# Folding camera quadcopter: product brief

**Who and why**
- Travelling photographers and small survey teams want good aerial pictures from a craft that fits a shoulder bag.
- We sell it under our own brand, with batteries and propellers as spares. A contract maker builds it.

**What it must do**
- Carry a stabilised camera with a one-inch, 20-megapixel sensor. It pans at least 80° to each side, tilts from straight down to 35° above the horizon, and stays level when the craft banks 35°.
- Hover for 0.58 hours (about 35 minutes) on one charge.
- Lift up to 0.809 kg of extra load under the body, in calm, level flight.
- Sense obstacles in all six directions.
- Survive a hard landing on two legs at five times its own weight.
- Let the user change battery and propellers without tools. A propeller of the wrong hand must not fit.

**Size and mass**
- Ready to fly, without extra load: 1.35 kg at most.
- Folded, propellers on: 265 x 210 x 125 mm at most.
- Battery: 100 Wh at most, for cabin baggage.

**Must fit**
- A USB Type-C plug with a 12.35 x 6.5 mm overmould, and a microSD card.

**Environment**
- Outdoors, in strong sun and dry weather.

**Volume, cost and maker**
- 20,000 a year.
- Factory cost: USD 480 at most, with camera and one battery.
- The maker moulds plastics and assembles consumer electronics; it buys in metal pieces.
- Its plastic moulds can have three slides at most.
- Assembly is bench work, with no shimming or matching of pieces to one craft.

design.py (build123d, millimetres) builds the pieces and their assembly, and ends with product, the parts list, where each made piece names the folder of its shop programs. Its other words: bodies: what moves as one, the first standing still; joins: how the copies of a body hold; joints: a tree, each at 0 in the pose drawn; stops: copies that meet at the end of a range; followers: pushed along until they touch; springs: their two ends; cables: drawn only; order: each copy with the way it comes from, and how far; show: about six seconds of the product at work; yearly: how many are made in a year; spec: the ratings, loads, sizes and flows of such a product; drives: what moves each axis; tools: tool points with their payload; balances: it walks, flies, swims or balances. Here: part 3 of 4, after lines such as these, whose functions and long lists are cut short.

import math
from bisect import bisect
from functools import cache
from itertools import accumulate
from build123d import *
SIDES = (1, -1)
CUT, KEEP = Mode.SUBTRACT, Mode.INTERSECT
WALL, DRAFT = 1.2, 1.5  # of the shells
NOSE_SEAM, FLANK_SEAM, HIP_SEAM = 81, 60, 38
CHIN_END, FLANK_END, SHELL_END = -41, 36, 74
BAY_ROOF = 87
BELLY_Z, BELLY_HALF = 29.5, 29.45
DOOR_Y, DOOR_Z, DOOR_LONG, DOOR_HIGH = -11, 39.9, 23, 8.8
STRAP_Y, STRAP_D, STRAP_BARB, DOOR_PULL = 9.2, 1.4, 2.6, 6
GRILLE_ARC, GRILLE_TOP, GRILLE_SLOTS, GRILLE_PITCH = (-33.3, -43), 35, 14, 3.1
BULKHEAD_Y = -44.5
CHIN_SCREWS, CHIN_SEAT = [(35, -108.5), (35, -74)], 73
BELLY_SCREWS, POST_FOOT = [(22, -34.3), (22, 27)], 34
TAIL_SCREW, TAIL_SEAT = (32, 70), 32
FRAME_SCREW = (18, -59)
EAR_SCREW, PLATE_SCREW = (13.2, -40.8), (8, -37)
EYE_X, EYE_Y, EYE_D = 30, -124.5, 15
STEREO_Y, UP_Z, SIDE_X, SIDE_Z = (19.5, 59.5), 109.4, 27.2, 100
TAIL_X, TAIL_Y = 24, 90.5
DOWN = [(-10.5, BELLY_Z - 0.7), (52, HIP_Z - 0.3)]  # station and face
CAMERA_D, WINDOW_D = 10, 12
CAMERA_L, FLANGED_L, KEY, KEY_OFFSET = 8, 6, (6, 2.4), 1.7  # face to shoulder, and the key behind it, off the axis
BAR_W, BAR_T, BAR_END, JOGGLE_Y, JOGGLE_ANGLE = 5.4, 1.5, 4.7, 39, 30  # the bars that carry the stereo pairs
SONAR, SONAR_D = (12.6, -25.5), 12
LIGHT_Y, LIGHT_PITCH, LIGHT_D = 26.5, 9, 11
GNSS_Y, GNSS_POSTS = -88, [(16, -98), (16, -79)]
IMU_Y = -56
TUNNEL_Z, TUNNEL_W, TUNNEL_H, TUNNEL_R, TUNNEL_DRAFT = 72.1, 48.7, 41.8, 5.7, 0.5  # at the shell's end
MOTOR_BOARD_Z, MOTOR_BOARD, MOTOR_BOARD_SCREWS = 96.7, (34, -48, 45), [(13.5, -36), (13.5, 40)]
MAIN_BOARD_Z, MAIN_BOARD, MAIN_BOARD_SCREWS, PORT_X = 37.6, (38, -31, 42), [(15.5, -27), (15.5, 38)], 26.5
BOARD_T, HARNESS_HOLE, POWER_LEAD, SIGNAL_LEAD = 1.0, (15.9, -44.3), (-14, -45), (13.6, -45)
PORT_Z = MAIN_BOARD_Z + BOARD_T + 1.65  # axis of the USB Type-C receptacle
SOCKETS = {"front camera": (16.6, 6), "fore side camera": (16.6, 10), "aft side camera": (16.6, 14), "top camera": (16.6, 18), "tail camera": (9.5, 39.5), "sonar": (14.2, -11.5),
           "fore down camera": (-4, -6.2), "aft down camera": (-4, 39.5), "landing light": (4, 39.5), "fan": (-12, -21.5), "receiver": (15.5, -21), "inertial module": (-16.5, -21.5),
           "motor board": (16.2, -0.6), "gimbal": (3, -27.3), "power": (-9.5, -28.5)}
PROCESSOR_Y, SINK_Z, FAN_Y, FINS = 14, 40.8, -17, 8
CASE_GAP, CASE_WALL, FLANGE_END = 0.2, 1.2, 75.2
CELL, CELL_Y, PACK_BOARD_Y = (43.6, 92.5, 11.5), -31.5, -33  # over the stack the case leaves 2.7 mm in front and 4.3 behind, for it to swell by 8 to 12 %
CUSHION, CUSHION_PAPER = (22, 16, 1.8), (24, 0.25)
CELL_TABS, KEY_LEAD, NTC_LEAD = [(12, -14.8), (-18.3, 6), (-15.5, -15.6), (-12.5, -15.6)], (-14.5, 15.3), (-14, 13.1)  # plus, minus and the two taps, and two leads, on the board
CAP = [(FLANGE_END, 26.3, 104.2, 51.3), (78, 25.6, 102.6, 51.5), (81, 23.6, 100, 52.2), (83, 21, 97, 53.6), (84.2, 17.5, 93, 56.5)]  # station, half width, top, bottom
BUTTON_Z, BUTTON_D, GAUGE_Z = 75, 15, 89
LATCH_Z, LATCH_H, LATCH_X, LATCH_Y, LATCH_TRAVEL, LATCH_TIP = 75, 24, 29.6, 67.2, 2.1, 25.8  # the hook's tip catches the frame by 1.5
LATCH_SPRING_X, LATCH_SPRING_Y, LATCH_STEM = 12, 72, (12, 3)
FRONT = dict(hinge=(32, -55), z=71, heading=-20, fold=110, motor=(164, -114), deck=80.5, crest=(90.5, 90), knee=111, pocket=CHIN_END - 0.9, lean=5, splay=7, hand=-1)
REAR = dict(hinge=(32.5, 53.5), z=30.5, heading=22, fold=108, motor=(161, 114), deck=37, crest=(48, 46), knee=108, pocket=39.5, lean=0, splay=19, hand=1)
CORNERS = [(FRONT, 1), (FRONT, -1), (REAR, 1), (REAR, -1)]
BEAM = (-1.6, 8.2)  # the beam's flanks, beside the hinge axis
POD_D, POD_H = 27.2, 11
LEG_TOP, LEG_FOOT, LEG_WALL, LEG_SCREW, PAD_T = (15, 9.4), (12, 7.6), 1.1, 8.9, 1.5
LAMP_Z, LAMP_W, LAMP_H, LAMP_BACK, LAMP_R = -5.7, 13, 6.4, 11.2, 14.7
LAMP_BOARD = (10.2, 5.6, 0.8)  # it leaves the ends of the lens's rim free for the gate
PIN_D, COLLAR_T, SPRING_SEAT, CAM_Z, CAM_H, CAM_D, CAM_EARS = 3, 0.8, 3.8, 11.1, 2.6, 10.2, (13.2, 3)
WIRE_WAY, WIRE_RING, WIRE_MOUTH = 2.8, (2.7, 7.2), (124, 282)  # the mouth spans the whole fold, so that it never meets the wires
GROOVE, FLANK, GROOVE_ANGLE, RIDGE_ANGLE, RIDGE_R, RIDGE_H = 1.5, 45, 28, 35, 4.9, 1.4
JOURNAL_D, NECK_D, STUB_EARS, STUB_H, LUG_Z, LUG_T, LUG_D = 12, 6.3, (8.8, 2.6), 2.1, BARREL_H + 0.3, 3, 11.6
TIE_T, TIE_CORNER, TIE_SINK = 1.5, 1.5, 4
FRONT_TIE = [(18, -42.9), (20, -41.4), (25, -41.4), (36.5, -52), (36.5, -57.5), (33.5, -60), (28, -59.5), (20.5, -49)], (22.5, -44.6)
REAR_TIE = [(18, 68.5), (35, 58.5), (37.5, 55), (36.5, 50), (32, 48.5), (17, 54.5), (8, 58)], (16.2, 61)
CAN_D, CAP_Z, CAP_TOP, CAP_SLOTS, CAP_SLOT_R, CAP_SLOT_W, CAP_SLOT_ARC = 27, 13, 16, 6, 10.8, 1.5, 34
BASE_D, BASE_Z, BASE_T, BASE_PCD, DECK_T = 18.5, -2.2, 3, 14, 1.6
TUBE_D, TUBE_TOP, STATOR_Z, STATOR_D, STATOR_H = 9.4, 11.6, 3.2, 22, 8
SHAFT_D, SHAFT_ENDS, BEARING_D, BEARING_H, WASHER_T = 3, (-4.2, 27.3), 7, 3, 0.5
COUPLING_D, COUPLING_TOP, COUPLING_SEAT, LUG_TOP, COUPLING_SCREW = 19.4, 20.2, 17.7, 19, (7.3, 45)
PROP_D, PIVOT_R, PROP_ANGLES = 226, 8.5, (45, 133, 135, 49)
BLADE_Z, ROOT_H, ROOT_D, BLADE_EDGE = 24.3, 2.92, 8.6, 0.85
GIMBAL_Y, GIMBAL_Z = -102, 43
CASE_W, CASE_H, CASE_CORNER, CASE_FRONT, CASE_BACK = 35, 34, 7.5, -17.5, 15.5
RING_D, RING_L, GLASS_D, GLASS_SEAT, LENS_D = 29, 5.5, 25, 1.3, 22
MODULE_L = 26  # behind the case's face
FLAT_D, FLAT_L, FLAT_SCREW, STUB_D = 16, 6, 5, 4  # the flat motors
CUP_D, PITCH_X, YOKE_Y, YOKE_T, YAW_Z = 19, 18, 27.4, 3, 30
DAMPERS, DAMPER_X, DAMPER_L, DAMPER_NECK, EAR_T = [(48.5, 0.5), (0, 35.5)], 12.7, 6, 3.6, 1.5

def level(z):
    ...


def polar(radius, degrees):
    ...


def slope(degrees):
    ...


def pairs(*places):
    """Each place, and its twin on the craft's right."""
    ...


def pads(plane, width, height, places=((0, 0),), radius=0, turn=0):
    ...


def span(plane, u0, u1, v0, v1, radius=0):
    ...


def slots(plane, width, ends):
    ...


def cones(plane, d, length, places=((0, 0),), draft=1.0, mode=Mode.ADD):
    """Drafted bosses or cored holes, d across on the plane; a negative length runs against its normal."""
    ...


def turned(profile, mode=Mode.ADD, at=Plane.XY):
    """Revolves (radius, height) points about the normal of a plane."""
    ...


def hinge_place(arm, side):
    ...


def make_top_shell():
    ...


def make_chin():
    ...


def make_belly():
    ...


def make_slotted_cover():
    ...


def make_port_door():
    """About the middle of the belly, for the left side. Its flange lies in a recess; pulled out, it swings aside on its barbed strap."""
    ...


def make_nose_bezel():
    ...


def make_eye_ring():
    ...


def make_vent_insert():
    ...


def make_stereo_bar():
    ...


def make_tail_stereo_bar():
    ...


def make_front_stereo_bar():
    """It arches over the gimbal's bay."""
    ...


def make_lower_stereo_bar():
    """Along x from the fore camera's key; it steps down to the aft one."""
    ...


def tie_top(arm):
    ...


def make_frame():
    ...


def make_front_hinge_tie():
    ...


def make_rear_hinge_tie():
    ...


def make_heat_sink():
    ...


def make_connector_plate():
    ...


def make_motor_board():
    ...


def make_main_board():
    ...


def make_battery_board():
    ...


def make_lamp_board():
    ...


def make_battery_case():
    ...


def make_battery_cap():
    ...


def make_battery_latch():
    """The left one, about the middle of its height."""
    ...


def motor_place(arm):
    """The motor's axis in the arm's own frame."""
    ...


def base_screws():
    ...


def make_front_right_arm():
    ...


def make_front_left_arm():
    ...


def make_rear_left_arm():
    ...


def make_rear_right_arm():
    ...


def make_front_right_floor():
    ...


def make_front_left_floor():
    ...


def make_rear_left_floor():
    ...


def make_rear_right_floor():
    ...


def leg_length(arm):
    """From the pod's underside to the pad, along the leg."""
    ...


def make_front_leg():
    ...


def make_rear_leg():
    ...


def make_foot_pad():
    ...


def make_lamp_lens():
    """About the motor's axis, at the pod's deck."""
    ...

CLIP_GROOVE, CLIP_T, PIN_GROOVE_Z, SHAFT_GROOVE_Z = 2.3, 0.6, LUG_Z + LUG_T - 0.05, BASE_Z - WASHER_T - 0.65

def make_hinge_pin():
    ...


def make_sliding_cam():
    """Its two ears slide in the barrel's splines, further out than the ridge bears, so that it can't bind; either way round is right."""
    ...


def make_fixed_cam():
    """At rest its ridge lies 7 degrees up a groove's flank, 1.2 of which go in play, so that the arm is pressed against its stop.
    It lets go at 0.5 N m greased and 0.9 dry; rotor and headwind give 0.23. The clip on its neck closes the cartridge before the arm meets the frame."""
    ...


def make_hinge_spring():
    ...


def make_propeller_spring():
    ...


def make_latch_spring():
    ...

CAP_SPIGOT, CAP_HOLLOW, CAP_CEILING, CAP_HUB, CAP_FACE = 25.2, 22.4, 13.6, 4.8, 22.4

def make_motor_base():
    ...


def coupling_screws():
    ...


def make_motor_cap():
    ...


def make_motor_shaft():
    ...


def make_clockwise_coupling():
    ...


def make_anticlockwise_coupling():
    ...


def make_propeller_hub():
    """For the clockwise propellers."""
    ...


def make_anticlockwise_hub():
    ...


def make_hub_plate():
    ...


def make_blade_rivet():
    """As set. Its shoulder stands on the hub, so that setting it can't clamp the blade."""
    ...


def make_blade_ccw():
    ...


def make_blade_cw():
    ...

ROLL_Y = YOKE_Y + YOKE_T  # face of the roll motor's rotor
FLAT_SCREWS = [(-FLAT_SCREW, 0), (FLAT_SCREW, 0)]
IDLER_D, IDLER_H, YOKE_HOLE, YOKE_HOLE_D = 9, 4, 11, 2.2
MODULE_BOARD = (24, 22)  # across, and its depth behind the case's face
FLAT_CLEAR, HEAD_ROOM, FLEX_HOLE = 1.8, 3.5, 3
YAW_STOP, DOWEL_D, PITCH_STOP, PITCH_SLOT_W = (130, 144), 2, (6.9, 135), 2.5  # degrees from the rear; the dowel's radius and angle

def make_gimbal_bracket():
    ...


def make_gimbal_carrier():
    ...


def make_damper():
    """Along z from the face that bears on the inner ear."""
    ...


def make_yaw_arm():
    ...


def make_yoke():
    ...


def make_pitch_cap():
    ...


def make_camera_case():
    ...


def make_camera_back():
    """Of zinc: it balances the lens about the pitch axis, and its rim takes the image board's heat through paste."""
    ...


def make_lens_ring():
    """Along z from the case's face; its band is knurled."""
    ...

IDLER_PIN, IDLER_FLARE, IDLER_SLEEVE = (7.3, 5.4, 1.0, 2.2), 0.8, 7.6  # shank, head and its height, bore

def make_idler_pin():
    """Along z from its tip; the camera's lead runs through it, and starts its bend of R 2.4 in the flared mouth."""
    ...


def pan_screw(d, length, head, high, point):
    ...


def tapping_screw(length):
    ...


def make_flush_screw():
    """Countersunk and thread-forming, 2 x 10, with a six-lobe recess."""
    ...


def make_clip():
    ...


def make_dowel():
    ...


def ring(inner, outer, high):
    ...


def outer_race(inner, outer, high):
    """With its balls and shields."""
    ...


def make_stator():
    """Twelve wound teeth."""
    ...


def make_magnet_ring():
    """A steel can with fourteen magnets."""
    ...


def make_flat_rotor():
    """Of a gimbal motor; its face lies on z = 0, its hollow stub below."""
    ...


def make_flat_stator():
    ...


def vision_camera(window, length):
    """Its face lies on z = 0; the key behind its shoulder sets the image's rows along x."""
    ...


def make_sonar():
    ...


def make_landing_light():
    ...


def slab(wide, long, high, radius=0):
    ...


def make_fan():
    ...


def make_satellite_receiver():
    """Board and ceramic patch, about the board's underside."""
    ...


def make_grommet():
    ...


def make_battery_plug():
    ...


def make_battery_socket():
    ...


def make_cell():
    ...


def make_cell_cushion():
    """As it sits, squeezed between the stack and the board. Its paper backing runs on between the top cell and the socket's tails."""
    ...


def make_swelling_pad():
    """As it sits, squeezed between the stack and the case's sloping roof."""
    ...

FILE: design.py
def make_power_key():
    with BuildPart() as key:
        turned([(0, -3.6), (BUTTON_D / 2 + 1.2, -3.6), (BUTTON_D / 2 + 1.2, -WALL), (BUTTON_D / 2, -WALL), (BUTTON_D / 2, -0.4), (BUTTON_D / 2 - 0.6, 0), (0, 0)])
    return key.part


def make_charge_gauge():
    with BuildPart() as gauge:
        extrude(slots(Plane.XY, 1.64, [((-11, 0), (11, 0))]), -WALL)
        extrude(pads(level(-WALL), 24, 3), -1.5)
    return gauge.part


def make_camera_module():
    """Lens, iris, image board and gyro, along z from the case's face."""
    with BuildPart() as module:
        wide, depth = MODULE_BOARD
        turned([(0, -depth), (9, -depth), (9, -4), (12.2, -4), (12.2, -1.5), (LENS_D / 2, -1.5), (LENS_D / 2, 3.8), (0, 3.8)])
        extrude(pads(level(-depth), wide, wide, radius=5), depth - MODULE_L)
        extrude(pads(level(3.8), 16, 12, radius=1.5), -2.5, taper=30, mode=CUT)
        turned([(0, 0.8), (2.2, 0.5), (3.2, 0), (4.2, 1.3), (0, 1.3)], CUT)
    return module.part


def make_window():
    with BuildPart() as window:
        cones(Plane.XY, GLASS_D, 1, draft=0)
    return window.part


def make_intake_mesh():
    with BuildPart() as mesh:
        extrude(span(Plane.XY, -25, 25, 0, 19), 0.3)
        extrude(pads(Plane.XY, 2.2, 2.2, [(2.8 * i, 2.5 + 2.8 * j) for i in range(-8, 9) for j in range(6)]), 0.3, mode=CUT)
    return mesh.part


# ================================================================ places
def facing(origin, direction, x_dir=None):
    return Location(Plane(origin, x_dir=x_dir or ((0, 0, 1) if not direction[2] else (1, 0, 0)), z_dir=direction))


def pod_place(arm, side):
    u, v = motor_place(arm)
    return hinge_place(arm, side) * Pos(u, side * arm["hand"] * v, arm["deck"] - arm["z"])


def spot(place, x=0, y=0, z=0):
    return [round(c, 3) for c in (place * Pos(x, y, z)).position]


def way(place, x=0, y=0, z=0):
    return [round(c, 4) for c in (place * Pos(x, y, z)).position - place.position]


UP, DOWNWARD, FORWARD, REARWARD = (0, 0, 1), (0, 0, -1), (0, -1, 0), (0, 1, 0)
FLIP = Rot(180, 0, 0)
HANDS = [side * arm["hand"] for arm, side in CORNERS]  # 1 where the arm folds clockwise and its propeller turns anticlockwise
HINGES = [hinge_place(*corner) for corner in CORNERS]
PODS = [pod_place(*corner) for corner in CORNERS]
ROTORS = [Pos(pod.position) * Rot(0, 0, angle) for pod, angle in zip(PODS, PROP_ANGLES)]
BELLS = [rotor * Rot(0, 0, -2 * COUPLING_SCREW[1] * (hand > 0)) for rotor, hand in zip(ROTORS, HANDS)]  # the cap's holes meet those of a mirrored coupling
PIVOTS = [[rotor * Rot(0, 0, turn) * Pos(PIVOT_R, 0, BLADE_Z) for turn in (0, 180)] for rotor in ROTORS]
LEGS = [pod * Pos(0, 0, -POD_H) * Rot(0, arm["lean"], 0) for pod, (arm, _) in zip(PODS, CORNERS)]
GIMBAL = Pos(0, GIMBAL_Y, GIMBAL_Z)
FLAT_MOTORS = [GIMBAL * Pos(0, 0, YAW_Z), GIMBAL * facing((0, ROLL_Y, 0), REARWARD, (1, 0, 0)), GIMBAL * facing((PITCH_X, 0, 0), (1, 0, 0))]
LENS = GIMBAL * facing((0, CASE_FRONT, 0), FORWARD, (1, 0, 0))
IDLER = GIMBAL * facing((-PITCH_X - 1, 0, 0), (-1, 0, 0))
CELL_FLOOR = TUNNEL_Z - TUNNEL_H / 2 + CASE_GAP + CASE_WALL + (SHELL_END - CELL_Y) * slope(TUNNEL_DRAFT)
CELLS = Pos(0, CELL_Y, CELL_FLOOR) * Rot(-TUNNEL_DRAFT, 0, 0)
LEG_TAPER = math.degrees(math.atan((LEG_TOP[1] - LEG_FOOT[1]) / 2 / leg_length(FRONT)))
ANTENNA = Pos(0, LEG_TOP[1] / 2 - LEG_WALL, 0) * Rot(-LEG_TAPER, 0, 0) * facing((0, 0, -26), FORWARD, (1, 0, 0))
VISION = ([facing((x, EYE_Y, z), FORWARD, (1, 0, 0)) for x, z in pairs((EYE_X, NOSE_SEAM))] + [facing((x, TAIL_Y, z), REARWARD, (1, 0, 0)) for x, z in pairs((TAIL_X, HIP_SEAM))]
          + [facing((side * SIDE_X, y, SIDE_Z), (side, 0, 0), (0, side, 0)) for side in SIDES for y in STEREO_Y])
WIDE_VISION = [facing((0, y, UP_Z), UP, REARWARD) for y in STEREO_Y] + [facing((0, y, z), DOWNWARD, FORWARD) for y, z in DOWN]
KEYS = [place * Pos(0, -KEY_OFFSET, -length - BAR_T) for places, length in ((VISION, CAMERA_L), (WIDE_VISION, FLANGED_L)) for place in places]  # the end of each camera's key
BARS = [Pos((b.position - a.position) / 2) * a for a, b in zip(KEYS[::2], KEYS[1::2])]  # front, tail, left, right, top
STACK_TOP = CELLS * Pos(0, 0, 3 * CELL[2])
from_below = lambda places, z: [Pos(x, y, z) * FLIP for x, y in places]

if __name__ == "__main__":
    ccw, cw, clip, rivet, flush_screw = make_blade_ccw(), make_blade_cw(), make_clip(), make_blade_rivet(), make_flush_screw()
    screw_5, screw_6, screw_8, screw_10 = (tapping_screw(length) for length in (5, 6, 8, 10))
    motor_screw, coupling_screw, gimbal_screw, plate_screw = pan_screw(2, 4, 4, 1.6, 0.24), pan_screw(1.6, 4, 3.2, 1.3, 0.19), pan_screw(1.6, 3, 3.2, 1.3, 0.19), pan_screw(1.6, 4, 3, 1.2, 0.4)
    pin, sliding_cam, fixed_cam, hinge_spring = make_hinge_pin(), make_sliding_cam(), make_fixed_cam(), make_hinge_spring()
    front_leg, rear_leg, pad, lamp_lens, lamp_board, antenna = make_front_leg(), make_rear_leg(), make_foot_pad(), make_lamp_lens(), make_lamp_board(), slab(5, 42, 0.6)
    base, stator, magnet_ring, cap, shaft = make_motor_base(), make_stator(), make_magnet_ring(), make_motor_cap(), make_motor_shaft()
    inner_ring, outer_ring, washer = ring(SHAFT_D, 4.3, BEARING_H), outer_race(4.3, BEARING_D, BEARING_H), ring(SHAFT_D + 0.1, 4.4, WASHER_T)
    cw_coupling, ccw_coupling, prop_spring, hub, hub_plate = make_clockwise_coupling(), make_anticlockwise_coupling(), make_propeller_spring(), make_propeller_hub(), make_hub_plate()
    ccw_hub, stereo_bar = make_anticlockwise_hub(), make_stereo_bar()
    flat_stator, flat_rotor, damper, pitch_cap = make_flat_stator(), make_flat_rotor(), make_damper(), make_pitch_cap()
    camera, wide_camera, eye_ring, sonar, grommet = vision_camera(CAMERA_D, CAMERA_L), vision_camera(WINDOW_D, FLANGED_L), make_eye_ring(), make_sonar(), make_grommet()
    door, latch, cell, sleeve = make_port_door(), make_battery_latch(), make_cell(), ring(1.6, YOKE_HOLE_D + 0.2, 3.4)
    bearing_seats = [pod * Pos(0, 0, z) for pod in PODS for z in (BASE_Z, TUBE_TOP - BEARING_H)]
    assembly = Compound(children=[
        Location() * make_frame(),  # Frame-1
        Location() * make_top_shell(),  # Top shell-1
        Location() * make_chin(),  # Chin-1
        Location() * make_belly(),  # Belly-1
        Location() * make_slotted_cover(),  # Slotted cover-1
        Location() * make_nose_bezel(),  # Nose bezel-1
        Location() * make_vent_insert(),  # Vent insert-1
        *[Pos(0, DOOR_Y, 0) * Rot(0, 0, turn) * Pos(0, -DOOR_Y, 0) * door for turn in (0, 180)],  # Port door
        *[place * Pos(0, 0, -1.2) * eye_ring for place in VISION[:2]],  # Eye ring
        *[place * camera for place in VISION],  # Vision camera
        *[place * wide_camera for place in WIDE_VISION],  # Flanged vision camera
        BARS[0] * make_front_stereo_bar(),  # Front stereo bar-1
        BARS[1] * make_tail_stereo_bar(),  # Tail stereo bar-1
        *[place * stereo_bar for place in BARS[2:5]],  # Stereo bar
        facing((KEY_OFFSET, DOWN[0][0], DOWN[0][1] + FLANGED_L), UP, REARWARD) * make_lower_stereo_bar(),  # Lower stereo bar-1
        *[place * sonar for place in from_below(pairs(SONAR), BELLY_Z - 0.1)],  # Ultrasonic transducer
        Pos(0, LIGHT_Y, BELLY_Z + 0.05) * make_landing_light(),  # Landing light-1
        Pos(0, BULKHEAD_Y, GRILLE_TOP + 1) * Rot(89.4, 0, 0) * Pos(0, 3, 0) * make_intake_mesh(),  # Intake mesh-1
        Pos(0, 0, MOTOR_BOARD_Z) * make_motor_board(),  # Motor board-1
        Location() * make_battery_plug(),  # Battery plug-1
        Pos(0, 0, MAIN_BOARD_Z) * make_main_board(),  # Main board-1
        Pos(0, PROCESSOR_Y, MAIN_BOARD_Z + BOARD_T) * slab(17, 17, 1.4),  # Processor-1
        Pos(0, PROCESSOR_Y, MAIN_BOARD_Z + BOARD_T + 1.4) * slab(16, 16, SINK_Z - MAIN_BOARD_Z - BOARD_T - 1.4),  # Thermal pad-1
        Location() * make_heat_sink(),  # Heat sink-1
        Pos(0, FAN_Y, SINK_Z + 1.5) * make_fan(),  # Fan-1
        Pos(0, IMU_Y, FRONT["z"] + LUG_Z + LUG_T) * slab(20, 13, 1.5, 1),  # Damping pad-1
        Pos(0, IMU_Y, FRONT["z"] + LUG_Z + LUG_T + 1.5) * slab(20, 13, 5, 1.5),  # Inertial module-1
        Pos(0, GNSS_Y, BAY_ROOF + WALL + 1.6) * make_satellite_receiver(),  # Satellite receiver-1
        *[Pos(x, y, BAY_ROOF + WALL) * grommet for x, y in pairs(*GNSS_POSTS)],  # Grommet
        *[Pos(x, y, MOTOR_BOARD_Z + BOARD_T) * screw_5 for x, y in pairs(*MOTOR_BOARD_SCREWS)],  # Motor board screw
        *[place * screw_10 for place in from_below(pairs(*MAIN_BOARD_SCREWS), MAIN_BOARD_Z)],  # Main board screw
        *[place * screw_8 for place in from_below(pairs(FRAME_SCREW), FRONT["z"] + LUG_Z) + from_below(pairs(*CHIN_SCREWS), CHIN_SEAT) + from_below(pairs(TAIL_SCREW), TAIL_SEAT)],  # Shell screw
        *[place * flush_screw for place in from_below(pairs(*BELLY_SCREWS), BELLY_Z + 0.5) + from_below(pairs(EAR_SCREW), BELLY_Z)],  # Flush screw
        # arms
        Pos(0, 0, tie_top(FRONT) - TIE_T) * make_front_hinge_tie(),  # Front hinge tie-1
        Pos(0, 0, tie_top(REAR) - TIE_T) * make_rear_hinge_tie(),  # Rear hinge tie-1
        *[place * flush_screw for arm, (_, screw) in ((FRONT, FRONT_TIE), (REAR, REAR_TIE)) for place in from_below(pairs(screw), tie_top(arm) - TIE_T - 0.15)],  # Flush screw
        HINGES[0] * make_front_left_arm(),  # Front left arm-1
        HINGES[1] * make_front_right_arm(),  # Front right arm-1
        HINGES[2] * make_rear_left_arm(),  # Rear left arm-1
        HINGES[3] * make_rear_right_arm(),  # Rear right arm-1
        HINGES[0] * make_front_left_floor(),  # Front left floor-1
        HINGES[1] * make_front_right_floor(),  # Front right floor-1
        HINGES[2] * make_rear_left_floor(),  # Rear left floor-1
        HINGES[3] * make_rear_right_floor(),  # Rear right floor-1
        *[hinge * pin for hinge in HINGES],  # Hinge pin
        *[hinge * Pos(0, 0, SPRING_SEAT) * hinge_spring for hinge in HINGES],  # Hinge spring
        *[hinge * sliding_cam for hinge in HINGES],  # Sliding cam
        *[hinge * Rot(0, 0, hand * RIDGE_ANGLE) * fixed_cam for hinge, hand in zip(HINGES, HANDS)],  # Fixed cam
        *[hinge * Pos(0, 0, LUG_Z + LUG_T) * Rot(0, 0, 180) * clip for hinge in HINGES],  # Hinge clip
        *[place * front_leg for place in LEGS[:2]],  # Front leg
        *[place * rear_leg for place in LEGS[2:]],  # Rear leg
        *[place * Pos(0, 0, -leg_length(arm)) * pad for place, (arm, _) in zip(LEGS, CORNERS)],  # Foot pad
        *[place * ANTENNA * antenna for place in LEGS[:2]],  # Antenna
        *[pod * Pos(0, side * LEG_SCREW, -POD_H) * FLIP * screw_6 for pod in PODS for side in SIDES],  # Leg screw
        *[pod * lamp_lens for pod in PODS],  # Lamp lens
        *[pod * facing((LAMP_BACK - LAMP_BOARD[2], 0, LAMP_Z), (1, 0, 0), (0, 1, 0)) * lamp_board for pod in PODS],  # Lamp board
        # motors and propellers
        *[pod * base for pod in PODS],  # Motor base
        *[pod * Pos(x, y, BASE_Z - DECK_T) * FLIP * motor_screw for pod in PODS for x, y in base_screws()],  # Motor screw
        *[pod * stator for pod in PODS],  # Stator
        *[seat * outer_ring for seat in bearing_seats],  # Outer ring
        *[seat * inner_ring for seat in bearing_seats],  # Inner ring
        *[rotor * magnet_ring for rotor in ROTORS],  # Magnet ring
        *[bell * cap for bell in BELLS],  # Motor cap
        *[rotor * shaft for rotor in ROTORS],  # Motor shaft
        *[rotor * Pos(0, 0, BASE_Z - WASHER_T) * washer for rotor in ROTORS],  # Thrust washer
        *[rotor * Pos(0, 0, BASE_Z - WASHER_T - CLIP_T) * clip for rotor in ROTORS],  # Shaft clip
        *[ROTORS[k] * cw_coupling for k in (0, 3)],  # Clockwise coupling
        *[ROTORS[k] * ccw_coupling for k in (1, 2)],  # Anticlockwise coupling
        *[bell * Pos(x, y, COUPLING_SEAT) * coupling_screw for bell in BELLS for x, y in coupling_screws()],  # Coupling screw
        *[rotor * Pos(0, 0, CAP_TOP) * prop_spring for rotor in ROTORS],  # Propeller spring
        *[ROTORS[k] * hub for k in (0, 3)],  # Propeller hub
        *[ROTORS[k] * ccw_hub for k in (1, 2)],  # Anticlockwise hub
        *[rotor * hub_plate for rotor in ROTORS],  # Hub plate
        *[place * Pos(0, 0, -BLADE_Z) * rivet for places in PIVOTS for place in places],  # Blade rivet
        *[place * cw for place in PIVOTS[0] + PIVOTS[3]],  # Clockwise blade
        *[place * ccw for place in PIVOTS[1] + PIVOTS[2]],  # Anticlockwise blade
        # gimbal
        GIMBAL * make_gimbal_bracket(),  # Gimbal bracket-1
        GIMBAL * make_gimbal_carrier(),  # Gimbal carrier-1
        *[GIMBAL * facing((side * DAMPER_X, y, z), (side, 0, 0)) * damper for y, z in DAMPERS for side in SIDES],  # Damper
        GIMBAL * make_yaw_arm(),  # Yaw arm-1
        GIMBAL * make_yoke(),  # Yoke-1
        *[place * flat_stator for place in FLAT_MOTORS],  # Gimbal stator
        *[place * flat_rotor for place in FLAT_MOTORS],  # Gimbal rotor
        *[place * seat * gimbal_screw for place, back in zip(FLAT_MOTORS, (1.2, 1)) for x, y in FLAT_SCREWS for seat in (Pos(x, y, -1) * FLIP, Pos(x, y, FLAT_L + back))],  # Gimbal screw
        IDLER * outer_race(5.6, IDLER_D, IDLER_H),  # Idler outer ring-1
        IDLER * ring(STUB_D, 5.6, IDLER_H),  # Idler inner ring-1
        IDLER * Pos(0, 0, IDLER_H - IDLER_PIN[0]) * make_idler_pin(),  # Idler pin-1
        IDLER * Pos(0, 0, IDLER_H - IDLER_PIN[0]) * ring(1.6, IDLER_PIN[3] + 0.2, IDLER_SLEEVE),  # Idler sleeve-1
        GIMBAL * facing((2 - CASE_W / 2, *polar(*PITCH_STOP)), (-1, 0, 0)) * make_dowel(),  # Stop dowel-1
        GIMBAL * facing((0, ROLL_Y + FLAT_L + 0.1, 0), REARWARD) * ring(2.2, FLEX_HOLE + 0.2, 2.2),  # Cable grommet-1
        *[GIMBAL * facing((side * (PITCH_X + 1.1), YOKE_HOLE, 0), (side, 0, 0)) * sleeve for side in SIDES],  # Yoke sleeve
        *[GIMBAL * facing((side * (PITCH_X + FLAT_L), 0, 0), (side, 0, 0)) * pitch_cap for side in SIDES],  # Pitch cap
        GIMBAL * make_camera_case(),  # Camera case-1
        GIMBAL * make_camera_back(),  # Camera back-1
        LENS * make_camera_module(),  # Camera module-1
        LENS * make_lens_ring(),  # Lens ring-1
        LENS * Pos(0, 0, RING_L - GLASS_SEAT) * make_window(),  # Camera window-1
        Pos(0, PLATE_SCREW[1], GRILLE_TOP - 1.2) * slab(11, 3.6, 1.2),  # Gimbal socket-1
        Pos(0, PLATE_SCREW[1], GRILLE_TOP - 2.2) * slab(11, 3.6, 1),  # Gimbal plug-1
        Pos(0, PLATE_SCREW[1], GRILLE_TOP - 2.6) * make_connector_plate(),  # Connector plate-1
        *[place * plate_screw for place in from_below(pairs(PLATE_SCREW), GRILLE_TOP - 2.6)],  # Plate screw
        # battery
        Location() * make_battery_case(),  # Battery case-1
        Location() * make_battery_cap(),  # Battery cap-1
        *[CELLS * Pos(0, 0, k * CELL[2]) * cell for k in range(3)],  # Cell
        facing((0, PACK_BOARD_Y, TUNNEL_Z), FORWARD, (1, 0, 0)) * make_battery_board(),  # Battery board-1
        facing((0, PACK_BOARD_Y + CUSHION[2], TUNNEL_Z), FORWARD, (1, 0, 0)) * make_cell_cushion(),  # Cell cushion-1
        STACK_TOP * Pos(0, CELL[1] / 2 + 5, 0) * make_swelling_pad(),  # Swelling pad-1
        STACK_TOP * Pos(NTC_LEAD[0] + 5, 14, 0) * slab(4, 8, 0.5),  # Cell thermistor-1
        Location() * make_battery_socket(),  # Battery socket-1
        *[Pos(0, 0, LATCH_Z) * Rot(0, turn, 0) * latch for turn in (0, 180)],  # Battery latch
        facing((-LATCH_SPRING_X, LATCH_SPRING_Y, LATCH_Z), (1, 0, 0)) * make_latch_spring(),  # Latch spring-1
        facing((0, CAP[-1][0], BUTTON_Z), REARWARD) * make_power_key(),  # Power key-1
        facing((0, CAP[-1][0], GAUGE_Z), REARWARD, (1, 0, 0)) * make_charge_gauge(),  # Charge gauge-1
    ])


# ================================================================ product
ORANGE, BLACK, GLOSS, SILVER, FLEX = "#f4581c plastic", "#2c2d2f plastic", "#141414 plastic", "#b4b6ba paint", "#b8742a plastic"
NAMES = ["front left", "front right", "rear left", "rear right"]
ARMS, FLOORS = ([f"{name.capitalize()} {piece}-1" for name in NAMES] for piece in ("arm", "floor"))
LEG_COPIES = ["Front leg-1", "Front leg-2", "Rear leg-1", "Rear leg-2"]
BLADE_COPIES = [[f"{piece} blade-{n}" for n in numbers] for piece, numbers in (("Clockwise", (1, 2)), ("Anticlockwise", (1, 2)), ("Anticlockwise", (3, 4)), ("Clockwise", (3, 4)))]
COUPLINGS = ["Clockwise coupling-1", "Anticlockwise coupling-1", "Anticlockwise coupling-2", "Clockwise coupling-2"]
HUBS = ["Propeller hub-1", "Anticlockwise hub-1", "Anticlockwise hub-2", "Propeller hub-2"]
GIMBAL_AXES = [("yaw", "airframe", UP, (-100, 100)), ("roll", "yaw", REARWARD, (-45, 45)), ("pitch", "roll", (-1, 0, 0), (-135, 45))]


def copies(piece, *numbers):
    return [f"{piece}-{n}" for n in numbers]


def share(piece, k, each=1):
    """The copies of a piece that belong to corner k."""
    return copies(piece, *range(k * each + 1, (k + 1) * each + 1))


def one(piece, k):
    return f"{piece}-{k + 1}"


def made(name, material, finish, folder=None, **more):
    return {name: {"folder": folder or name.lower().replace(" ", "_"), "material": material, "finish": finish, **more}}


def bought(name, sold_as, finish=None, material=None, grams=None, **more):
    words = {"bought": sold_as, "finish": finish, "material": material, "grams": grams, **more}
    return {name: {key: value for key, value in words.items() if value is not None}}


def tapped(d, pitch, places, start, end):
    return [{"male": False, "d": d, "pitch": pitch, "from": [x, y, start], "to": [x, y, end]} for x, y in places]


def forming(d, pitch, start, end):
    return [{"male": True, "d": d, "pitch": -pitch, "from": [0, 0, start], "to": [0, 0, end]}]


PROP_MOTOR, FLAT_MOTOR = "frameless brushless outrunner motor 2208, 950 KV, 12 V 15 A", "hollow-shaft brushless gimbal motor 16 x 6 with bearings and magnetic angle sensor, 12 V 0.4 A"
pieces = {}

for entry in [
    *(made(name, "PC-ABS", ORANGE) for name in ("Top shell", "Chin", "Belly", "Slotted cover", "Eye ring", "Battery latch")),  # a grade that bears sunlight
    *(made(name, "PC-ABS V0", ORANGE) for name in ("Battery case", "Battery cap")),
    *(made(name, "PC-ABS", GLOSS) for name in ("Nose bezel", "Vent insert")),
    *(made(name, "PA6-GF30", BLACK) for name in ("Frame", *(copy[:-2] for copy in ARMS + FLOORS), "Front leg", "Rear leg", "Propeller hub", "Anticlockwise hub", "Hub plate",
                                                  "Clockwise coupling", "Anticlockwise coupling", "Clockwise blade", "Anticlockwise blade", "Gimbal carrier")),
    made("Port door", "TPE", ORANGE), made("Foot pad", "TPE", "black rubber"), made("Damper", "silicone", "black rubber"), made("Lamp lens", "PC", "#f0f0f0 plastic"),
    made("Hinge pin", "bolt steel 23MnB4", "zinc steel"), made("Sliding cam", "alloy steel 42CrMo4", "blackened steel"), made("Fixed cam", "alloy steel 42CrMo4", "blackened steel"),
    *(made(name, "stainless steel 304", "stainless steel") for name in ("Front hinge tie", "Rear hinge tie")),
    *(made(name, "aluminium 5052-H32", "aluminium") for name in ("Stereo bar", "Front stereo bar", "Tail stereo bar", "Lower stereo bar")),
    *(made(name, "spring steel", "steel") for name in ("Hinge spring", "Propeller spring", "Latch spring")),
    made("Motor base", "aluminium 6061-T6", "black anodised aluminium", threads=tapped(2, 0.4, base_screws(), BASE_Z, BASE_Z + BASE_T)),
    made("Motor cap", "aluminium 6061-T6", "#c8323c anodised aluminium", threads=tapped(1.6, 0.35, coupling_screws(), CAP_TOP, CAP_CEILING)),
    made("Motor shaft", "stainless steel 420", "stainless steel"), made("Blade rivet", "stainless steel 304", "stainless steel", set=True),
    made("Heat sink", "aluminium A380", "aluminium"), made("Gimbal bracket", "aluminium A380", "#77787b paint"),
    *(made(name, "aluminium A380", SILVER) for name in ("Yaw arm", "Yoke", "Pitch cap", "Camera case")), made("Camera back", "zinc", SILVER),
    made("Lens ring", "aluminium 6061-T6", "aluminium"),
    made("Idler pin", "stainless steel 303", "stainless steel"), made("Connector plate", "stainless steel 304", "stainless steel"),
    *(made(name, "FR4", "black") for name in ("Motor board", "Main board", "Battery board", "Lamp board")),
    bought("Stator", PROP_MOTOR, "copper", "steel", 21), bought("Magnet ring", PROP_MOTOR, "#1c1c1e paint", "steel", 14),
    bought("Gimbal stator", FLAT_MOTOR, "dark grey paint", "steel", 4.5, threads=tapped(1.6, 0.35, FLAT_SCREWS, FLAT_L, FLAT_L - 2.6)),
    bought("Gimbal rotor", FLAT_MOTOR, "dark grey paint", "steel", 3.5, threads=tapped(1.6, 0.35, FLAT_SCREWS, 0, 2.3)),
    bought("Outer ring", "BEARING 683"), bought("Inner ring", "BEARING 683"), bought("Idler outer ring", "BEARING 684"), bought("Idler inner ring", "BEARING 684"),
    bought("Hinge clip", "DIN6799 2.3"), bought("Shaft clip", "DIN6799 2.3"), bought("Stop dowel", "ISO2338 2x5"),
    bought("Thrust washer", "wave spring washer 3.1 x 4.4, 0.9 free, 10 N at 0.5", "steel", "steel", 0.01), bought("Cable grommet", "slit silicone sleeve 2.2 x 3.2 x 2.2", "black rubber", "silicone", 0.01),
    bought("Yoke sleeve", "slit silicone sleeve 1.6 x 2.4 x 3.4", "black rubber", "silicone", 0.01), bought("Idler sleeve", "slit silicone sleeve 1.6 x 2.4 x 7.6", "black rubber", "silicone", 0.02),
    # the metric screws come with a locking patch
    bought("Motor screw", "ISO7045 M2x4"), bought("Coupling screw", "ISO7045 M1.6x4"), bought("Gimbal screw", "ISO7045 M1.6x3"),
    bought("Motor board screw", "TAPPING 2x5"), bought("Leg screw", "TAPPING 2x6", "blackened steel"), bought("Shell screw", "TAPPING 2x8"), bought("Main board screw", "TAPPING 2x10"),
    bought("Flush screw", "countersunk six-lobe thread-forming screw 2 x 10", "stainless steel", "steel", 0.2, threads=forming(2, 0.9, -1.2, -10)),
    bought("Plate screw", "pan-head thread-forming screw 1.6 x 4", "stainless steel", "steel", 0.1, threads=forming(1.6, 0.64, 0, -4)),
    bought("Vision camera", "vision camera module 10 x 8 with keyed back, 2.8 V 0.2 W", GLOSS, "plastic", 1.5),
    bought("Flanged vision camera", "vision camera module 10 x 6 with 12 mm window and keyed back, 2.8 V 0.2 W", GLOSS, "plastic", 1.6),
    bought("Ultrasonic transducer", "ultrasonic transducer 12 mm in a rubber sleeve, 40 kHz 5 V", "#55504c paint", "aluminium", 1.5),
    bought("Landing light", "twin LED landing light 5 V 2 W", "#3a3a3c plastic", "plastic", 2),
    bought("Intake mesh", "woven intake screen 50 x 19", BLACK, "plastic", 0.2),
    bought("Processor", "vision and flight processor BGA 17 x 17 with stacked memory, 0.9 V 4 W", GLOSS, "plastic", 1.5),
    bought("Thermal pad", "thermal pad 16 x 16 x 1, 5 W/mK", "light blue rubber", "silicone", 0.7),
    bought("Fan", "blower fan 25 x 25 x 6, 5 V 0.6 W", BLACK, "plastic", 5),
    bought("Damping pad", "self-adhesive damping foam 20 x 13 x 1.5", "black foam", "foam", 0.1),
    bought("Inertial module", "inertial module with barometer, 5 V 0.3 W", "aluminium", "aluminium", 6),
    bought("Satellite receiver", "satellite receiver with 24 mm patch antenna and compass, 5 V 0.3 W", "#d8c39a plastic", "ceramic", 14),
    bought("Grommet", "damping grommet 2 x 5.2", "black rubber", "rubber", 0.1),
    bought("Antenna", "self-adhesive printed dipole antenna 2.4 and 5.8 GHz, 5 x 42", "green plastic", "plastic", 0.5),
    bought("Battery plug", "ten-blade battery plug, 20 A a blade", BLACK, "plastic", 4), bought("Battery socket", "ten-way battery socket, 20 A a contact", BLACK, "plastic", 3),
    bought("Gimbal socket", "40-way board-to-board socket on a flex lead", BLACK, "plastic", 0.3), bought("Gimbal plug", "40-way board-to-board plug on a flex lead with micro-coax sockets", BLACK, "plastic", 0.3),
    bought("Camera module", "1-inch 20 MP camera module with lens, iris and gyro, 5 V 3 W", "#101418 plastic", "glass", 42),
    bought("Camera window", "coated glass window 25 x 1", "clear", "glass", 1.2),
    bought("Cell", "lithium polymer pouch cell 3.85 V 7.1 Ah, 11.5 x 43.6 x 92.5", "aluminium", "aluminium", 106),
    bought("Cell cushion", "self-adhesive foam pad 22 x 16 x 2.4 on aramid insulating paper 22 x 24 x 0.25", "black foam", "foam", 0.2), bought("Swelling pad", "self-adhesive soft foam pad 24 x 60 x 5", "black foam", "foam", 0.3),
    bought("Cell thermistor", "film NTC thermistor 10k on a lead", FLEX, "plastic", 0.1),
    bought("Power key", "sealed push key 15 mm, 12 V 50 mA", ORANGE, "plastic", 1), bought("Charge gauge", "four-LED light bar with I2C driver, 3.3 V 20 mA", "#3fae7a plastic", "plastic", 0.3),
]:
    pieces.update(entry)


def put(names, direction=None, travel=25, **more):
    names = [names] if isinstance(names, str) else names
    return {"put": names, **({"from": list(direction), "travel": travel} if direction else {}), **more}


def group(name, *steps):
    return {"group": name, "steps": list(steps)}


def folded_blades(k):
    """Rotor and blade angles that lay both blades back along the arm."""
    arm, side = CORNERS[k]
    heading = arm["heading"] if side > 0 else 180 - arm["heading"]
    return {f"{NAMES[k]} rotor": (heading + 90 - arm["splay"] * HANDS[k] - PROP_ANGLES[k]) % 360, f"{NAMES[k]} blade 1": 90, f"{NAMES[k]} blade 2": -90}


def folded_first(k):
    """A front leg sweeps across the rear arm of its side, so that one folds before it."""
    return {**folded_blades(k + 2), f"{NAMES[k + 2]} fold": REAR["fold"]} if CORNERS[k][0] is FRONT else {}


bodies, joints, joins, stops, followers, springs, drives, arm_steps, prop_steps = {"airframe": ["Frame-1"]}, [], [], [], [], [], [], [], []
for k, ((arm, side), name, hand) in enumerate(zip(CORNERS, NAMES, HANDS)):
    hinge, pod, rotor, antenna = HINGES[k], PODS[k], ROTORS[k], share("Antenna", k) if arm is FRONT else []
    of = lambda *kinds: [one(kind, k) for kind in kinds]
    outer, inner = share("Outer ring", k, 2), share("Inner ring", k, 2)
    bodies[f"{name} arm"] = [ARMS[k], FLOORS[k], LEG_COPIES[k], *antenna, *outer, *share("Leg screw", k, 2), *share("Motor screw", k, 3),
                             *of("Hinge spring", "Foot pad", "Lamp lens", "Lamp board", "Motor base", "Stator")]
    bodies[f"{name} cam"] = of("Sliding cam")
    bodies[f"{name} rotor"] = [*inner, *share("Coupling screw", k, 2), *share("Blade rivet", k, 2), COUPLINGS[k], HUBS[k],
                               *of("Motor cap", "Magnet ring", "Motor shaft", "Thrust washer", "Shaft clip", "Propeller spring", "Hub plate")]
    joints += [{"name": f"{name} fold", "type": "hinge", "on": "airframe", "moves": f"{name} arm", "at": spot(hinge), "axis": [0, 0, -hand], "range": [0, arm["fold"]],
                "after": {**folded_blades(k), **folded_first(k)}, "holds_by": of("Sliding cam", "Fixed cam"), "lifted": True},
               {"name": f"{name} cam", "type": "slide", "on": f"{name} arm", "moves": f"{name} cam", "at": spot(hinge, z=CAM_Z), "axis": UP, "range": [-1, 0.4]},
               {"name": f"{name} rotor", "type": "hinge", "on": f"{name} arm", "moves": f"{name} rotor", "at": spot(pod), "axis": UP}]
    for n, (blade, pivot) in enumerate(zip(BLADE_COPIES[k], PIVOTS[k]), 1):
        bodies[f"{name} blade {n}"] = [blade]
        joints.append({"name": f"{name} blade {n}", "type": "hinge", "on": f"{name} rotor", "moves": f"{name} blade {n}", "at": spot(pivot), "axis": UP, "range": [-107, 107], "holds_by": "load"})
    stops += [{"joint": f"{name} fold", "at": end, "between": [ARMS[k], "Frame-1"]} for end in (0, arm["fold"])]
    followers.append({"joint": f"{name} cam", "between": of("Sliding cam", "Fixed cam"), "toward": 1})
    springs.append({"copy": one("Hinge spring", k), "from": [f"{name} arm", spot(hinge, z=SPRING_SEAT)], "to": [f"{name} cam", spot(hinge, z=CAM_Z)]})
    drives.append({"joint": f"{name} rotor", "by": of("Stator", "Magnet ring"), "rated": 0.08, "peak": 0.15, "speed": 54000})
    joins += [[FLOORS[k], ARMS[k], "glue"],  # structural epoxy on the ledge and the rebate's walls
              [HUBS[k], COUPLINGS[k], "snap"],  # a sprung bayonet that the pilot opens by hand
              [one("Foot pad", k), LEG_COPIES[k], "press"], [one("Lamp lens", k), ARMS[k], "glue"], [*of("Lamp board", "Lamp lens"), "glue"],
              [*of("Stator", "Motor base"), "glue"], [*of("Magnet ring", "Motor cap"), "glue"], [*of("Motor shaft", "Motor cap"), "press"], [*of("Propeller spring", "Motor cap"), "press"],
              *([copy, HUBS[k], "stake"] for copy in share("Blade rivet", k, 2)),
              *([copy, LEG_COPIES[k], "glue"] for copy in antenna), *([copy, one("Motor base", k), "press"] for copy in outer),
              *([copy, one("Motor shaft", k), "press"] for copy in inner)]  # a push fit, held between collar and wave washer
    arm_steps += [
        # no press force goes through the balls: a sleeve bears on the ring that is pressed, and the shaft's free end stands on the anvil
        group(f"{name} spindle", put(of("Motor shaft")), put([outer[1], inner[1]], DOWNWARD)),
        group(f"{name} bell", put(of("Motor cap")), put(of("Magnet ring"), DOWNWARD)),
        group(f"{name} motor", put(of("Motor base")), put(f"@{name} spindle", UP), put([outer[0], inner[0]], DOWNWARD), put(of("Stator"), UP, 35), put(f"@{name} bell", UP, 35),
              put(of("Thrust washer"), DOWNWARD), put(of("Shaft clip"), way(rotor, x=-1))),
        group(f"{name} lamp", put(of("Lamp lens")), put(of("Lamp board"), way(pod, x=-1))),
        group(f"{name} leg", put(LEG_COPIES[k]), put(of("Foot pad"), way(LEGS[k], z=-1)), *(put(copy, way(LEGS[k], z=1), 55) for copy in antenna)),
        group(f"{name} arm", put(ARMS[k]), put(f"@{name} motor", UP), put(share("Motor screw", k, 3), DOWNWARD), put(f"@{name} lamp", way(pod, x=1)), put(FLOORS[k], DOWNWARD),
              put(f"@{name} leg", DOWNWARD), put(share("Leg screw", k, 2), DOWNWARD, 75), put(COUPLINGS[k], UP), put(share("Coupling screw", k, 2), UP), put(of("Propeller spring"), UP),
              # the cartridge: pin, splines and cam faces are greased with PTFE grease, and a press holds the fixed cam down for the clip
              put(of("Hinge pin"), DOWNWARD), *(put(copy, UP) for copy in of("Hinge spring", "Sliding cam", "Fixed cam")), put(of("Hinge clip"), way(hinge, x=1), 8)),
        put(f"@{name} arm", DOWNWARD, 40)]
    prop_steps += [group(f"{name} propeller", put(HUBS[k]), put(BLADE_COPIES[k], UP), put(of("Hub plate"), UP), put(share("Blade rivet", k, 2), UP)),
                   put(f"@{name} propeller", UP, turn={"at": spot(pod), "axis": UP, "angle": 90 * hand})]

bodies.update({
    "yaw": ["Yaw arm-1", "Cable grommet-1", "Gimbal rotor-1", "Gimbal stator-2", *copies("Gimbal screw", 1, 3, 6, 8)],
    "roll": ["Yoke-1", "Gimbal rotor-2", "Gimbal stator-3", "Idler outer ring-1", *copies("Gimbal screw", 5, 7), *copies("Pitch cap", 1, 2), *copies("Yoke sleeve", 1, 2)],
    "pitch": ["Camera case-1", "Camera back-1", "Camera module-1", "Lens ring-1", "Camera window-1", "Gimbal rotor-3", "Idler inner ring-1", "Idler pin-1", "Idler sleeve-1", "Stop dowel-1"],
    "battery": ["Battery case-1", "Battery cap-1", *copies("Cell", 1, 2, 3), "Battery board-1", "Cell cushion-1", "Swelling pad-1", "Cell thermistor-1", "Battery socket-1", "Latch spring-1", "Power key-1", "Charge gauge-1"]})
for n, (name, on, axis, limits) in enumerate(GIMBAL_AXES, 1):
    joints.append({"name": name, "type": "hinge", "on": on, "moves": name, "at": spot(GIMBAL), "axis": axis, "range": limits})
    drives.append({"joint": name, "by": [f"Gimbal stator-{n}", f"Gimbal rotor-{n}"], "rated": 0.005, "peak": 0.012, "speed": 300})
for n, (name, side) in enumerate((("left", 1), ("right", -1)), 1):
    bodies.update({f"{name} latch": [f"Battery latch-{n}"], f"{name} door": [f"Port door-{n}"]})
    joints += [{"name": f"{name} latch", "type": "slide", "on": "battery", "moves": f"{name} latch", "at": [side * LATCH_X, LATCH_SPRING_Y, LATCH_Z], "axis": [-side, 0, 0], "range": [0, LATCH_TRAVEL]},
               {"name": f"{name} door", "type": "turn-slide", "on": "airframe", "moves": f"{name} door", "at": [side * BELLY_HALF, DOOR_Y + side * STRAP_Y, PORT_Z], "axis": [side, 0, 0],
                "range": {"slide": [0, DOOR_PULL], "turn": [-180, 180]}, "after": {f"{name} door.slide": DOOR_PULL}, "holds_by": [f"Port door-{n}", "Belly-1"]}]
    stops += [{"joint": f"{name} latch", "at": end, "between": [f"Battery latch-{n}", "Battery case-1"]} for end in (0, LATCH_TRAVEL)]
joints.append({"name": "battery", "type": "slide", "on": "airframe", "moves": "battery", "at": [0, 0, TUNNEL_Z], "axis": REARWARD, "range": [0, 125], "comes_out": True,
               "after": {"left latch": LATCH_TRAVEL, "right latch": LATCH_TRAVEL}})
springs.append({"copy": "Latch spring-1", **{end: [f"{name} latch", [side * LATCH_SPRING_X, LATCH_SPRING_Y, LATCH_Z]] for end, name, side in (("from", "right", -1), ("to", "left", 1))}})

glued = {"Top shell-1": ["Vent insert-1", "Tail stereo bar-1", *copies("Stereo bar", 1, 2, 3)], "Chin-1": ["Nose bezel-1"], "Nose bezel-1": ["Front stereo bar-1", *copies("Eye ring", 1, 2)],
         "Front stereo bar-1": copies("Vision camera", 1, 2), "Tail stereo bar-1": copies("Vision camera", 3, 4), "Stereo bar-1": copies("Vision camera", 5, 6), "Stereo bar-2": copies("Vision camera", 7, 8),
         "Stereo bar-3": copies("Flanged vision camera", 1, 2), "Lower stereo bar-1": copies("Flanged vision camera", 3, 4),
         "Belly-1": ["Lower stereo bar-1", *copies("Ultrasonic transducer", 1, 2), "Landing light-1", "Intake mesh-1", "Gimbal socket-1"],
         "Heat sink-1": ["Fan-1", "Thermal pad-1"], "Damping pad-1": ["Frame-1", "Inertial module-1"], "Yoke-1": ["Gimbal stator-3", *copies("Pitch cap", 1, 2)],
         "Camera case-1": ["Camera back-1", "Camera module-1", "Lens ring-1"], "Lens ring-1": ["Camera window-1"],
         "Cell-1": ["Battery case-1", "Cell-2"], "Cell-2": ["Cell-3"], "Cell-3": ["Swelling pad-1", "Cell thermistor-1"], "Battery board-1": ["Cell cushion-1", "Battery case-1"],
         "Battery cap-1": ["Power key-1", "Charge gauge-1", "Battery case-1"]}  # the cap is solvent-cemented, on its rim and tongues
joins += [[copy, host, "glue"] for host, guests in glued.items() for copy in guests]
joins += [["Battery plug-1", "Motor board-1", "solder"], ["Processor-1", "Main board-1", "solder"], ["Battery socket-1", "Battery board-1", "solder"],
          ["Stop dowel-1", "Camera case-1", "press"], ["Idler sleeve-1", "Idler pin-1", "press"], ["Cable grommet-1", "Yaw arm-1", "press"], *([copy, "Yoke-1", "press"] for copy in copies("Yoke sleeve", 1, 2)),
          ["Gimbal rotor-3", "Camera case-1", "glue"], ["Idler pin-1", "Camera case-1", "press"], ["Idler inner ring-1", "Idler pin-1", "press"], ["Idler outer ring-1", "Yoke-1", "press"],
          *([copy, "Chin-1", "press"] for copy in copies("Grommet", 1, 2, 3, 4))]

LEFT, RIGHT = (1, 0, 0), (-1, 0, 0)
order = [
    put("Frame-1"), *arm_steps, put(["Front hinge tie-1", "Rear hinge tie-1"], DOWNWARD, 45), put(copies("Flush screw", 7, 8, 9, 10), DOWNWARD),
    group("motor board", put("Motor board-1"), put("Battery plug-1", DOWNWARD)), put("@motor board", UP), put(copies("Motor board screw", 1, 2, 3, 4), UP),
    put("Damping pad-1", UP), put("Inertial module-1", UP),
    group("main board", put("Main board-1"), put("Processor-1", UP), put("Thermal pad-1", UP), put("Heat sink-1", UP), put("Fan-1", UP)),
    put("@main board", DOWNWARD), put(copies("Main board screw", 1, 2, 3, 4), DOWNWARD),
    group("top shell", put("Top shell-1"), put("Vent insert-1", UP), put([*copies("Stereo bar", 1, 2, 3), "Tail stereo bar-1"], DOWNWARD, 70),
          put(copies("Flanged vision camera", 1, 2), UP), put(copies("Vision camera", 5, 6), LEFT), put(copies("Vision camera", 7, 8), RIGHT),
          put(copies("Vision camera", 3, 4), REARWARD)),
    put("@top shell", UP, 80), put(copies("Shell screw", 1, 2), DOWNWARD, 60),
    group("bezel", put("Nose bezel-1"), put("Front stereo bar-1", REARWARD), put(copies("Vision camera", 1, 2), FORWARD), put(copies("Eye ring", 1, 2), FORWARD)),
    group("receiver", put("Satellite receiver-1"), put(copies("Grommet", 1, 2, 3, 4), UP)),
    group("chin", put("Chin-1"), put("@receiver", UP), put("@bezel", UP)), put("@chin", DOWNWARD, 70), put(copies("Shell screw", 3, 4, 5, 6), DOWNWARD),
    # every lead is now plugged in under the main board; those of the belly are long enough for it to be held 40 mm away meanwhile
    group("belly", put("Belly-1"), put("Lower stereo bar-1", UP, 35), put([*copies("Flanged vision camera", 3, 4), *copies("Ultrasonic transducer", 1, 2), "Landing light-1", "Gimbal socket-1"], DOWNWARD), put("Intake mesh-1", FORWARD)),
    put("@belly", DOWNWARD, 45), put([*copies("Flush screw", 1, 2, 3, 4), *copies("Shell screw", 7, 8)], DOWNWARD), put("Port door-1", LEFT, 10), put("Port door-2", RIGHT, 10),
    # the gimbal's leads end in micro-coax plugs of 1 x 1.8 x 8 that pass lengthwise through the 2.2 mm ways; the slit sleeves go on round them
    group("camera", put("Camera case-1"), put("Camera module-1", REARWARD, 45), put("Camera back-1", REARWARD), put("Lens ring-1", FORWARD), put("Camera window-1", FORWARD)),
    group("idler", put("Idler pin-1"), put(["Idler outer ring-1", "Idler inner ring-1"], LEFT)),
    # idler and dowel are pressed in while the anvil still reaches the camera through the pitch motor's empty seat
    group("yoke", put("Yoke-1"), put("Yoke sleeve-1", LEFT), put("Yoke sleeve-2", RIGHT), put(["Gimbal rotor-2", "Gimbal stator-2"], REARWARD), put(copies("Gimbal screw", 5, 7), FORWARD, 45),
          put("@camera", FORWARD, 45), put("@idler", RIGHT), put("Stop dowel-1", RIGHT), put("Idler sleeve-1", RIGHT), put(["Gimbal rotor-3", "Gimbal stator-3"], LEFT), put("Pitch cap-1", LEFT), put("Pitch cap-2", RIGHT)),
    group("gimbal", put("Yaw arm-1"), put("Cable grommet-1", REARWARD), put(["Gimbal rotor-1", "Gimbal stator-1"], UP), put(copies("Gimbal screw", 1, 3), DOWNWARD), put("@yoke", FORWARD, 50), put(copies("Gimbal screw", 6, 8), REARWARD),
          put("Gimbal carrier-1", UP, 55), put(copies("Gimbal screw", 2, 4), UP),
          put(copies("Damper", 1, 4), RIGHT, 4), put(copies("Damper", 2, 3), LEFT, 4), put("Gimbal bracket-1", UP, 60)),  # the dampers' heads are then pulled through the bracket's eyes
    put("@gimbal", path=[[0, 1.7, 0], [0, 0, -75]]), put("Gimbal plug-1", DOWNWARD), put("Connector plate-1", DOWNWARD), put(copies("Plate screw", 1, 2), DOWNWARD),
    put("Slotted cover-1", DOWNWARD), put(copies("Flush screw", 5, 6), DOWNWARD),
    # the tabs and leads pass through the board's slots and holes and are soldered from its front, before the block goes into the case
    group("battery board", put("Battery board-1"), put("Battery socket-1", FORWARD), put("Cell cushion-1", REARWARD)),
    group("cells", put("Cell-1"), put("Cell-2", UP), put("Cell-3", UP), put(["Swelling pad-1", "Cell thermistor-1"], UP), put("@battery board", FORWARD)),
    group("latches", put("Battery latch-1"), put("Latch spring-1", RIGHT, 30), put("Battery latch-2", RIGHT)),
    group("battery cap", put("Battery cap-1"), put(["Power key-1", "Charge gauge-1"], FORWARD)),
    group("battery", put("Battery case-1"), put("@cells", REARWARD, 120), put("@latches", REARWARD), put("@battery cap", REARWARD)),
    put("@battery", REARWARD, 125, aside={"Battery latch-1": [-LATCH_TRAVEL, 0, 0], "Battery latch-2": [LATCH_TRAVEL, 0, 0]}), *prop_steps]

# Rails
#   pack    three cells, 11.55 V: 12 A in a hover, 25 A at the greatest mass, 39 A at full thrust, 63 A at the motors' peak; three 30 A fuses, the switch in the plus lead, and four 20 A blades a pole
#   12 V    the pack's voltage, 2.5 A: 3 A fuse on the motor board, power lead, main board, and on by the gimbal lead
#   lamps   the pack's voltage, 35 mA: 0.25 A fuse on the motor board
#   5 V     step-down converter on the main board, 2 A: fan, sonars, landing light, inertial module, receiver, camera
#   3.3 V   step-down converter on the main board, 2 A: radio, storage, card, angle sensors, the processor's ports
#   2.8 V   step-down converter on the main board, 2 A: the twelve vision cameras, 0.9 A, and a 1.2 V regulator for their lanes
#   1.8 V   step-down converter on the main board, 2 A: the processor's memory
#   0.9 V   core converter on the main board, 6 A: processor
# Loads
#   four propeller motors, held to 15 A each by a shunt: a bridge and its controller on the motor board, by three fine-stranded FEP wires of 0.75 mm2, 1.5 across, through hinge and arm
#   four lamps, red or green as the processor switches them: motor board, by a three-core lead beside the motor's; two antennas: radio on the main board, by coaxial cable the same way
#   three gimbal motors with their angle sensors, and the camera with its gyro: drivers and processor on the main board, by 40 micro-coax cores in four leads through the hollow shafts
#   twelve vision cameras, sonars, landing light, fan, inertial module and receiver: sockets under the main board, each by a lead of its own
#   power key, charge gauge and cell thermistor: battery board, by flex leads over the cells; the key wakes its monitor, whose transistors cut every drive
def heading(points, n):
    return (points[min(n + 1, len(points) - 1)] - points[max(n - 1, 0)]).normalized()


def cable(d, finish, *runs):
    """Each run is a body and the points that the cable passes on it."""
    hosts, points = zip(*((body, Vector(*point)) for body, *places in runs for point in places))
    return {"d": d, "finish": finish, "through": [[body, [round(c, 2) for c in points[n]], [round(c, 3) for c in heading(points, n)]] for n, body in enumerate(hosts)]}


def on_side(side, points):
    return [(side * x, y, z) for x, y, z in points]


def fixed(d, finish, side, *points):
    return cable(d, finish, ["airframe", *on_side(side, points)])


def strand(points, out, up):
    """One wire of a bundle, that far beside and above its middle line, which starts level."""
    points, above, wire = [Vector(*point) for point in points], Vector(*UP), []
    for n, point in enumerate(points):
        ahead = heading(points, n)
        above = (above - ahead * above.dot(ahead)).normalized()
        wire.append(tuple(point + above * up + ahead.cross(above) * out))
    return wire


# The ways of the cables, on the craft's left
PHASE_D, LAMP_LEAD_D, COAX_D, FLEX_D, BUNDLE_R = 1.5, 0.9, 1.1, 0.3, 5.3
PHASE_LANES, LAMP_LANE, COAX_LANE = [(-0.8, -0.65), (0.8, -0.65), (0, 0.63)], (1.3, 0.85), (-1.35, 0.75)
UNDER_MAIN, UNDER_MOTOR, GAP_Y, FLANK_X = MAIN_BOARD_Z - 0.9, MOTOR_BOARD_Z - 0.8, -41.7, 26.3
# Each arm's bundle lies in a loop before its hinge, which gives up the 10 mm that folding winds round the pin
FRONT_LOOP = [(17.5, -45.3, 88), (16.2, -45.6, 83.5), (12.2, -46.6, 80.3), (8.2, -49.8, 79), (8.5, -54.9, 78.5), (13.2, -57.1, 78.4), (17.6, -56, 76.5)]
REAR_LOOP = [(25, 37, 46), (22.6, 40.4, 41.4), (18.6, 43.8, 38.6), (13.4, 46.2, 36), (10.8, 50.4, 33.8), (13, 54.6, 32.6), (18, 55, 32)]
through_deck = lambda x, y=-42.6: [(x, y, 90), (x, y, 85)]
down_the_front = lambda x: [(x, GAP_Y - 0.2, 72), (x, GAP_Y, 66), (x, GAP_Y, 51)]
from_the_nose = lambda x: [*through_deck(x), *down_the_front(x), (x + 1, -39, 43), (x + 2, -34, 37.6)]
down_the_flank = lambda y: [(19.5, y, 94.6), (23.4, y, 92.7), (25.85, y, 88.2), (FLANK_X, y, 83), (FLANK_X, y, 70), (FLANK_X, y, 54)]


def to_socket(name, *before):
    return [*before, (abs(SOCKETS[name][0]), SOCKETS[name][1], UNDER_MAIN)]


def round_the_edge(name, y):
    """From the flank, outside the belly's post and round the main board's edge."""
    end = SOCKETS[name][1]
    return to_socket(name, *down_the_flank(y), (25.8, y - 2, 47), (25, 23, 44), (21, end + 1, 40.5), (20, end, 37.2))


def arm_lead(k, d, finish, lane, start, *end, loop=None):
    """Through the loop, in by the barrel's mouth, round the pin, and along the beam to the pod."""
    (arm, side), hand = CORNERS[k], HANDS[k]
    (u, v), middle, level_z = motor_place(arm), sum(BEAM) / 2, WIRE_WAY / 2
    mouth = [(*polar(radius, angle), level_z) for radius, angle in ((9.2, 155), (6.5, 147), (BUNDLE_R, 124))]
    beam = [(0, BUNDLE_R, level_z), (3.4, 4.6, level_z), (7.2, middle + 0.3, level_z), (11, middle, 2.9), (16, middle, 4.8), (24, middle, 6), (arm["knee"], middle, 4), (u - 24, (middle + v) / 2, arm["deck"] - arm["z"] - 6.6)]
    loop = loop or (FRONT_LOOP if arm is FRONT else REAR_LOOP)
    line = on_side(side, loop) + [spot(HINGES[k], x, hand * y, z) for x, y, z in mouth + beam]
    wire = strand(line[::-1], hand * lane[0], lane[1])[::-1]
    return cable(d, finish, ["airframe", *on_side(side, start), *wire[:-len(beam)]], [f"{NAMES[k]} arm", *wire[-len(beam):], *end])


def on_gimbal(body, *points):
    return [body, *(spot(GIMBAL, *point) for point in points)]


def through_roll(side, *end):
    return on_gimbal("roll", *on_side(side, [(0, 28, 0), (2, 26.6, 0), (10.5, 26.6, 0), (14.5, 23.4, 0), (18.2, 19.6, 0), (18.4, 12.2, 0), (20.5, YOKE_HOLE, 0), (23.1, 10.3, 0), *end]))


to_yaw = on_gimbal("airframe", (0, 63.2, -9.8), (0, 56, -10.8), (0, 50, -9.5), (0, 48.5, 2), (0, 47.5, 16), (0, 27.5, 39), (0, 6, 39.2), (0, 1, 38.6), (0, 0, YAW_Z + FLAT_L))
through_yaw = on_gimbal("yaw", (0, 0, 28), (0, 4, 26.9), (0, 11.5, 26.9), (5.4, 21, 19), (5.8, 33, 12), (5, 39, 9.8), (2.5, 39.5, 5), (0, 39.2, 0.8), (0, ROLL_Y + FLAT_L, 0))
key_of = lambda n: tuple(KEYS[n].position)
cables = []
